Subject: Clamp-on shaft collar for 5 3/4 in shafts

We supply drive parts to paper and steel mills. Their fitters need a clamp-on shaft collar that holds a roll hub or bearing in place along a long inch-size shaft. It must go on without drawing the shaft or removing its neighbours, and it will be moved many times, so it must not mark the shaft.

The shaft is plain, 146.05 mm (+0/-0.025), often with a film of oil, and turns at up to 400 rpm. Working thrust is 15 kN, and we want a threefold margin against slipping. Buyers also compare collars by push-off load; we want to publish 89 kN. The face against the hub should run true within 0.1 mm.

There is 40 mm free along the shaft, and nothing may sweep outside a 220 mm circle. One fitter holds it up at arm's length, so 3.5 kg at most. Often only one side of the shaft can be reached. He has inch keys and a 450 mm torque wrench, and can pull 500 N on it. The mills are indoors and damp at times; the collar gets an oily wipe, no paint.

We expect to sell 1,000 a year and want to make them for 80 euros each, tooling included. We have a general machine shop with lathes, mills, saws, grinders, presses and welding. Foundries, forges, steel stockists, heat treaters, platers and fastener dealers all deliver to us.

---

**What the shaft and the fitter allow**

The collar holds by friction alone, so clamp force is the main number. Two limits bound it: the fitter's 500 N on 450 mm, which is 225 N·m a screw, and the room around the shaft.

With one screw at each side pulling P, friction sheds tension from each screw towards the middle of each half. The slip load is then 4P(1 − e^(−µπ/2)). I take µ = 0.12 for an oiled shaft and 0.15 for a wiped one. The working case, 3 × 15 = 45 kN at 0.12, needs P of about 65 kN. The 89 kN push-off is the harder case.

Filling the whole 220 × 40 mm envelope with a steel ring would weigh about 6.7 kg, so the ring has to be slimmer than its room.

**Getting round a shaft that stays in place**

| Option | Result |
|---|---|
| One-piece ring with a single slit | Has to slide on from the shaft's end; out |
| Two halves, hinge and one screw | Saves a screw, but the hinge has to carry a force near the screw's, and adds a pin and machined knuckles |
| Two loose halves, screws from opposite sides | Identical halves and good balance, but the wrench must reach both sides |
| **Two loose halves, both screws from one side** | Chosen: one-sided access, and all holes are made from one direction |

The price is some unbalance. The pocket space that the heads don't fill amounts to about 122 g of missing steel at 41 mm from the axis. At 400 rpm (41.9 rad/s) that pulls 0.122 × 0.041 × 41.9² ≈ 8.8 N, which is negligible here.

**Which screw the wrench can use**

| Screws at each side | Preload a side | Verdict |
|---|---|---|
| One 3/8-24 | 39 kN at 695 MPa | About 27 kN slip load at µ = 0.12; fails the working margin |
| Two 3/8-24 | 79 kN | Fits in 40 mm width, but doubles the screws and holes for 10% more clamp |
| One 5/8-18 | 71 kN at the full 225 N·m | No more clamp than the 1/2 in screw, and a bigger head |
| **One 1/2-20** | 72 kN at 182 N·m | Chosen |

The preload is 182 / (0.2 × 0.0127) = 71.7 kN, with a nut factor of 0.2 for black oxide as supplied. On 103 mm² that is 695 MPa, against a proof stress of 965 MPa. The wrench pull is 182 / 0.45 = 404 N.

**Fitting a 19 mm head into a 27 mm wall**

The ring is 200 mm outside and 31.75 mm wide, with a bore of 146.10 mm, which leaves a 27.0 mm wall. The screw axes lie 84.7 mm from the shaft axis. At the split face the 13.5 mm holes then have 4.9 mm of steel towards the bore and 8.5 mm towards the rim.

The heads sit in 20 mm pockets that open through the rim. Their floors are 18 mm from the centre plane. With a catalogue length of 1 3/4 in the screw tip ends 26.5 mm beyond that plane, still inside the rim's outline. The tapped holes are blind and stay at least 2 mm inside the rim. About 22 mm of thread engages, or 1.7 diameters. A 1 1/2 in screw would leave under 16 mm, less than the 1.5 diameters (19 mm) I want in this steel.

The heads sweep 197.7 mm when centred, and under 199 mm when pushed outward in their holes. A 190.5 mm rim would leave them standing up to 4 mm outside it, where they can catch a sleeve; the 200 mm rim covers them. At 34.9 mm wide such a ring would bring the collar to 3.8 kg, so it is 31.75 mm wide and the collar weighs about 3.43 kg.

**The seat decides the steel**

Each head bears on about 119 mm²: the ring between the 14.0 mm countersink and the head's 18.65 mm flat. That gives 71,700 / 119 ≈ 600 MPa. Taking 1.6 times yield as the limit for such a confined seat, a 345 MPa hot-finished tube allows 550 MPa and fails. Cold-drawn, stress-relieved C45 at 480 MPa allows 770 MPa.

Beside the pocket the half is pulled over about 560 mm², an average of 128 MPa. Bending adds a good deal. On a cut level with the top of the head the screw pulls 6.2 mm outside the section's centre, and I estimate 119 + 152 ≈ 270 MPa in the outer lips, still to be tested. A 190.5 mm rim, 34.9 mm wide, would have about 470 MPa there. So it is the seat alone that calls for the 480 MPa grade.

**One ring, two halves**

A ring cut in two needs a gap anyway, so the saw kerf of 4.76 mm isn't wasted. The bore is only 0.05 mm over the shaft, so the gap stays open and all the screws' pull goes into the shaft.

The cost aim settles the stock. A forging die would be spread over few collars, and every face would still be machined. Solid bar would turn more than half of its section into chips. Tube starts near the finished wall.

| Piece | Count | Material | Process |
|---|---|---|---|
| Tapped half | 1 | C45 tube, blackened | Turned as a ring, drilled, tapped, sawn apart |
| Counterbored half | 1 | Same ring | Turned, pockets plunge milled, drilled, sawn apart |
| Screw, 1/2-20 UNF × 1 3/4 in | 2 | Alloy steel, 39 to 44 HRC | Bought, ASME B18.3 |

What the processes ask of the shape:

- **Turning:** the working face and bore are cut in one chucking, so they are square to each other. A groove 0.25 mm deep on a 154.5 mm circle marks that face for the fitter. The edges are chamfered 1.2 mm outside and 0.8 mm at the bore.
- **Milling and drilling:** the rim slopes, so the flat pocket floor comes before the drill. The tapped half is drilled and tapped through the clearance holes in the same clamping, which lines the holes up. The 13.5 mm drill runs on 1 mm into the tapped half and leaves a lead-in that starts the screw straight.
- **Pocket mouths:** a notch 12 mm wide and 1.5 mm deep removes the feather edge where each pocket leaves the rim.
- **Finish:** black oxide is about a micron thick, so the bore and threads need no allowance. It holds the oil that keeps rust off.

The halves of one ring stay paired through blackening and in service.

**Putting it on**

1. Lay the tapped half on the shaft, groove towards the hub, and slide it round to the far side.
2. Bring the counterbored half up from the wrench side, groove the same way.
3. Pass both screws through and run them in until they just resist.
4. Push the collar against the hub, then tighten by turns to 182 N·m with a long 3/8 in hexagon bit, keeping the gaps equal.

**Check against the brief**

| Target | Verdict |
|---|---|
| Shaft 146.05 mm | Met: bore 146.10 mm |
| Fitted in place, from one side | Met |
| No marks on the shaft after many moves | To be tested; mean pressure is 2 × 71.7 kN / (146.05 × 30.15 mm) = 33 MPa |
| 40 mm along the shaft | Met: 31.75 mm |
| 220 mm circle | Met: 200 mm over the rim, with the heads inside it |
| 3.5 kg | Met: about 3.43 kg |
| 500 N on the wrench | Met: 404 N |
| 400 rpm | Met: 8.8 N of unbalance |
| 15 kN with threefold margin | To be tested; about 49 kN at µ = 0.12, a margin of 3.3 |
| 89 kN push-off | Missed on the sums: about 60 kN at µ = 0.15, and about 77 kN even at 0.2 |
| Face true within 0.1 mm | To be tested, clamped on a shaft |
| Indoor damp | To be tested; relies on the oil film |
| 1,000 a year | Met: batches on standard machines, with no dies |
| 80 euros | Not costed; tube stock, one ring for both halves and catalogue screws serve it, but material, shop hours and blackening must be priced first |

The 89 kN figure shouldn't be published unless a push-off test proves it. At µ = 0.15 it takes 89 / 0.84 ≈ 106 kN a side, so before release the collar needs two 7/16-20 screws a side, at 53 kN or about 690 MPa each, and a stronger ring, which would likely take it past 3.5 kg, or the client has to agree to a lower published load. The model has neither the extra screws nor the stronger ring yet.

Still open before release:

- The screws must go in as supplied, without grease or extra oil; the oily wipe is for the ring alone. At a nut factor of 0.15 the same torque gives 96 kN and takes them to yield. Oil from the ring and shaft will reach screws that are moved often, so the instructions have to change to oiled threads at a lower torque: about 137 N·m for the same preload, if tests confirm the 0.15.
- The pocket corners are expected to yield locally at the first tightening. Whether they then stand many retightenings without cracking has to be worked out.

The pocket mouths still break the rim, so a turning collar belongs behind a guard.

design.py (build123d, millimetres) builds the pieces and their assembly, and ends with product, the parts list, where each made piece names the folder of its shop programs. Its other words: bodies: what moves as one, the first standing still; joints: a tree, each at 0 in the pose drawn; after: joints that move first; holds_by: the pair that keeps a setting, or hand, or load; stops: copies that meet at the end of a range; followers: pushed along until they touch; order: each copy with the way it comes from, and how far; show: about six seconds of the product at work; comes_out: pulls right out; pushed: stays until it is moved on; part_of: the larger machine; yearly: how many are made in a year; spec: the ratings, loads, sizes and flows of such a product.

FILE: design.py
"""Two-piece clamp shaft collar, heavy series, for a 5 3/4 in shaft."""
from math import cos, radians, sin, tan

from build123d import *


# The ring that gives both halves
SHAFT = 5.75 * IN  # plain inch shafting, +0/-0.025
BORE = SHAFT + 0.05  # the middle of its tolerance, 0 to 0.1 over the shaft's size
OUTSIDE = 7.875 * IN  # covers the screw heads, which sweep up to 199
WIDTH = 1.25 * IN
GAP = 3 / 16 * IN  # the saw cut, which stays open on the shaft
RIM_CHAMFER = 1.2
BORE_CHAMFER = 0.8
GROOVE_CIRCLE = 154.5  # the groove marks the face that is square to the bore
GROOVE_RADIUS = 0.4
GROOVE_DEPTH = 0.25
# At full torque a head bears with 600 MPa, and its pocket sets by 0.002 in this tube; hot-finished tube is too soft
STEEL = "steel C45"
TUBE_GRADE = "ASTM A519 1045, cold drawn and stress relieved, yield 480 MPa or more"

# Socket head cap screw, ASME B18.3, 1/2-20 UNF
THREAD = IN / 2
PITCH = IN / 20
SCREW_LENGTH = 1.75 * IN
HEAD = 0.75 * IN
HEAD_HEIGHT = IN / 2
SOCKET = 3 / 8 * IN
SOCKET_DEPTH = 7
SCREW_CHAMFER = 0.9
HEAD_FILLET, HEAD_EDGE = 0.65, 0.2  # under the head, at the shank and at the outside
KNURLS, KNURL_DEPTH, KNURL_START = 60, 0.25, 1.5

# Screw holes
OFFSET = 84.7  # from the shaft's axis; the heads stay inside the rim's circle
SEAT = 18  # from the middle of the gap to the counterbore's floor
COUNTERBORE = 20
SEAT_RADIUS = 0.3  # in the counterbore's loaded corner
CLEARANCE = 13.5
SEAT_COUNTERSINK = 0.552 * IN  # clears the fillet under the head, ASME B18.3
LEAD_IN = 1  # the clearance hole goes on into the tapped half, where it starts the screw straight
DRILL_ANGLE = 140
THREAD_DEPTH = 31  # from the split face, 1.5 pitches past the screw's tip with the gap shut
TAP_DRILL, TAP_DRILL_DEPTH = 11.5, 35  # the hole ends 2 mm inside the rim
# A small notch takes the feather edge off where each counterbore runs out of the rim
NOTCH, NOTCH_WIDTH, NOTCH_DEPTH, NOTCH_ANGLE = 16, 12, 1.5, 20
NOTCH_CENTRE = (OUTSIDE + NOTCH) / 2 - NOTCH_DEPTH
NOTCH_X, NOTCH_Y = NOTCH_CENTRE * cos(radians(NOTCH_ANGLE)), NOTCH_CENTRE * sin(radians(NOTCH_ANGLE))
SCREW_X = (-OFFSET, OFFSET)
SCREW_Z = WIDTH / 2
FRONT = (0, -1, 0)  # the side of the heads


def screw_planes(y):
    """A plane on each screw's axis, facing the front."""
    return [Plane((x, y, SCREW_Z), x_dir=(1, 0, 0), z_dir=FRONT) for x in SCREW_X]


def point(diameter):
    """The length of a drill's point."""
    return diameter / 2 / tan(radians(DRILL_ANGLE / 2))


def half_ring(side):
    """The turned and sawn blank, behind the gap (side 1) or before it (side -1)."""
    with BuildPart() as half:
        with BuildSketch(Plane.XZ) as section:
            with Locations((BORE / 2, 0)):
                Rectangle((OUTSIDE - BORE) / 2, WIDTH, align=Align.MIN)
            chamfer(section.vertices().group_by(Axis.X)[-1], RIM_CHAMFER)
            chamfer(section.vertices().group_by(Axis.X)[0], BORE_CHAMFER)
            with Locations((GROOVE_CIRCLE / 2, WIDTH - GROOVE_DEPTH + GROOVE_RADIUS)):
                Circle(GROOVE_RADIUS, mode=Mode.SUBTRACT)
        revolve(axis=Axis.Z)
        split(bisect_by=Plane((0, side * GAP / 2, 0), z_dir=(0, side, 0)))
    return half.part


def make_tapped_half():
    blank = half_ring(1)
    with BuildPart() as half:
        add(blank)
        with Locations(*screw_planes(GAP / 2)):
            for drill, depth in ((CLEARANCE, LEAD_IN), (TAP_DRILL, TAP_DRILL_DEPTH)):
                Hole(drill / 2, depth)
                with Locations((0, 0, -depth)):
                    Cone(0, drill / 2, point(drill), align=(Align.CENTER, Align.CENTER, Align.MAX), mode=Mode.SUBTRACT)
            Hole(THREAD / 2, THREAD_DEPTH)  # 1/2-20 UNF-2B
    return half.part


def make_counterbored_half():
    blank = half_ring(-1)
    with BuildPart() as pocket:
        Cylinder(COUNTERBORE / 2, OUTSIDE / 2, align=(Align.CENTER, Align.CENTER, Align.MIN))
        fillet(pocket.edges().sort_by(Axis.Z)[0], SEAT_RADIUS)
    with BuildPart() as half:
        add(blank)
        with Locations(*screw_planes(-SEAT)):
            add(pocket.part, mode=Mode.SUBTRACT)
            CounterSinkHole(CLEARANCE / 2, SEAT_COUNTERSINK / 2, counter_sink_angle=90)
        with Locations((-NOTCH_X, -NOTCH_Y, SCREW_Z), (NOTCH_X, -NOTCH_Y, SCREW_Z)):
            Cylinder(NOTCH / 2, NOTCH_WIDTH, mode=Mode.SUBTRACT)
    return half.part


def make_screw():
    with BuildPart() as screw:
        Cylinder(HEAD / 2, HEAD_HEIGHT, align=(Align.CENTER, Align.CENTER, Align.MIN))
        chamfer(screw.edges().sort_by(Axis.Z)[0], HEAD_EDGE)
        Cylinder(THREAD / 2, SCREW_LENGTH, align=(Align.CENTER, Align.CENTER, Align.MAX))
        fillet(screw.edges(Select.LAST).sort_by(Axis.Z)[-1], HEAD_FILLET)
        rims = screw.edges().filter_by(GeomType.CIRCLE).sort_by(Axis.Z)
        chamfer([rims[0], rims[-1]], SCREW_CHAMFER)
        with BuildSketch(Plane.XY.offset(HEAD_HEIGHT)):
            RegularPolygon(SOCKET / 2, 6, major_radius=False)
        extrude(amount=-SOCKET_DEPTH, mode=Mode.SUBTRACT)
        with BuildSketch(Plane.XY.offset(KNURL_START)):
            with PolarLocations(HEAD / 2, KNURLS):
                RegularPolygon(KNURL_DEPTH, 4)
        extrude(amount=HEAD_HEIGHT, mode=Mode.SUBTRACT)
    return screw.part


if __name__ == "__main__":
    # The four pieces stand screwed together as on their shaft
    screw = make_screw()
    assembly = Compound(children=[
        Location() * make_tapped_half(),  # Tapped half-1
        Location() * make_counterbored_half(),  # Counterbored half-1
        *[Location(seat) * screw for seat in screw_planes(-SEAT)],  # Screw
    ])

SCREWS = {"left screw": "Screw-1", "right screw": "Screw-2"}
OFF_SHAFT = SHAFT / 2  # the front half's way until it is clear of the shaft
APART = 25  # the front half, just too far off for the screws to reach their threads
SLACK = 10  # the front half, hanging on screws that are run in by hand
TORQUE = 182  # N m on each screw as supplied: grease or anti-seize would overload it
NUT_FACTOR = 0.2  # black oxide with no lubricant added
PRELOAD = round(1000 * TORQUE / (NUT_FACTOR * THREAD))  # N in each screw
THRUST = 88950


def backed_off(distance):
    """Both screws' angles when they stand this far out."""
    return {name: round(360 * distance / PITCH) for name in SCREWS}


SHUT, OUT = backed_off(-GAP), backed_off(OFF_SHAFT)

product = {
    "name": "Two-piece clamp shaft collar, 5 3/4 in bore",
    "yearly": 1000,
    "part_of": "machine shaft",
    "pieces": {
        "Tapped half": {"folder": "tapped_half", "material": STEEL, "finish": "blackened steel",
                        "threads": [{"male": False, "d": THREAD, "pitch": PITCH, "from": [x, GAP / 2 + LEAD_IN, SCREW_Z],
                                     "to": [x, GAP / 2 + THREAD_DEPTH, SCREW_Z]} for x in SCREW_X]},
        "Counterbored half": {"folder": "counterbored_half", "material": STEEL, "finish": "blackened steel"},
        "Screw": {"bought": "socket head cap screw ASME B18.3 1/2-20 UNF x 1 3/4 in, alloy steel, 39 to 44 HRC",
                  "material": "alloy steel 42CrMo4", "finish": "blackened steel", "grams": 62,
                  "threads": [{"male": True, "d": THREAD, "pitch": PITCH, "from": [0, 0, 0], "to": [0, 0, -SCREW_LENGTH]}]},
    },
    "bodies": {"rear half": ["Tapped half-1"], "front half": ["Counterbored half-1"],
               **{name: [copy] for name, copy in SCREWS.items()}},
    "joints": [
        *[{"name": name, "type": "screw", "on": "rear half", "moves": name, "at": [x, -SEAT, SCREW_Z], "axis": FRONT,
           "pitch": PITCH, "range": [SHUT[name], OUT[name]], "comes_out": True} for name, x in zip(SCREWS, SCREW_X)],
        {"name": "open", "type": "slide", "on": "rear half", "moves": "front half", "at": [0, 0, SCREW_Z], "axis": FRONT,
         "range": [-GAP, OFF_SHAFT], "comes_out": True, "after": OUT, "holds_by": ["Screw-1", "Counterbored half-1"]},
    ],
    # The halves meet only when empty; a shaft stops them 0.2 to 0.4 beyond where they stand
    "stops": [{"joint": "open", "at": -GAP, "between": ["Counterbored half-1", "Tapped half-1"]}],
    "followers": [{"joint": "open", "between": ["Counterbored half-1", *SCREWS.values()], "pushed": True}],
    "order": [
        {"put": ["Tapped half-1"]},
        {"put": ["Counterbored half-1"], "from": FRONT, "travel": BORE / 2},
        {"put": ["Screw-1", "Screw-2"], "from": FRONT, "travel": 2 * SCREW_LENGTH},
    ],
    "show": [
        {"move": backed_off(SCREW_LENGTH), "seconds": 1.5},
        {"move": {"open": APART}, "seconds": 1},
        {"move": {"open": SLACK, **backed_off(SLACK)}, "seconds": 1.5},
        {"move": {"open": 0, **backed_off(0)}, "seconds": 2},
    ],
    "spec": {
        "size": [OUTSIDE, OUTSIDE, WIDTH],
        "grams": 3430,
        "mates": [["Tapped half-1", "plain shaft 5 3/4 in"], ["Counterbored half-1", "plain shaft 5 3/4 in"]],
        "work": [{"drive": name, "by": "arm", "out": "open", "travel": GAP, "newtons": PRELOAD, "rated": 1000 * TORQUE}
                 for name in SCREWS],  # through a torque wrench with a long 3/8 in hexagon bit
        "loads": [
            *[{"joint": name, "newton_metres": TORQUE} for name in SCREWS],
            *[{"on": half, "newtons": THRUST / 2, "way": [0, 0, -1]} for half in ("Tapped half-1", "Counterbored half-1")],
        ],
    },
}
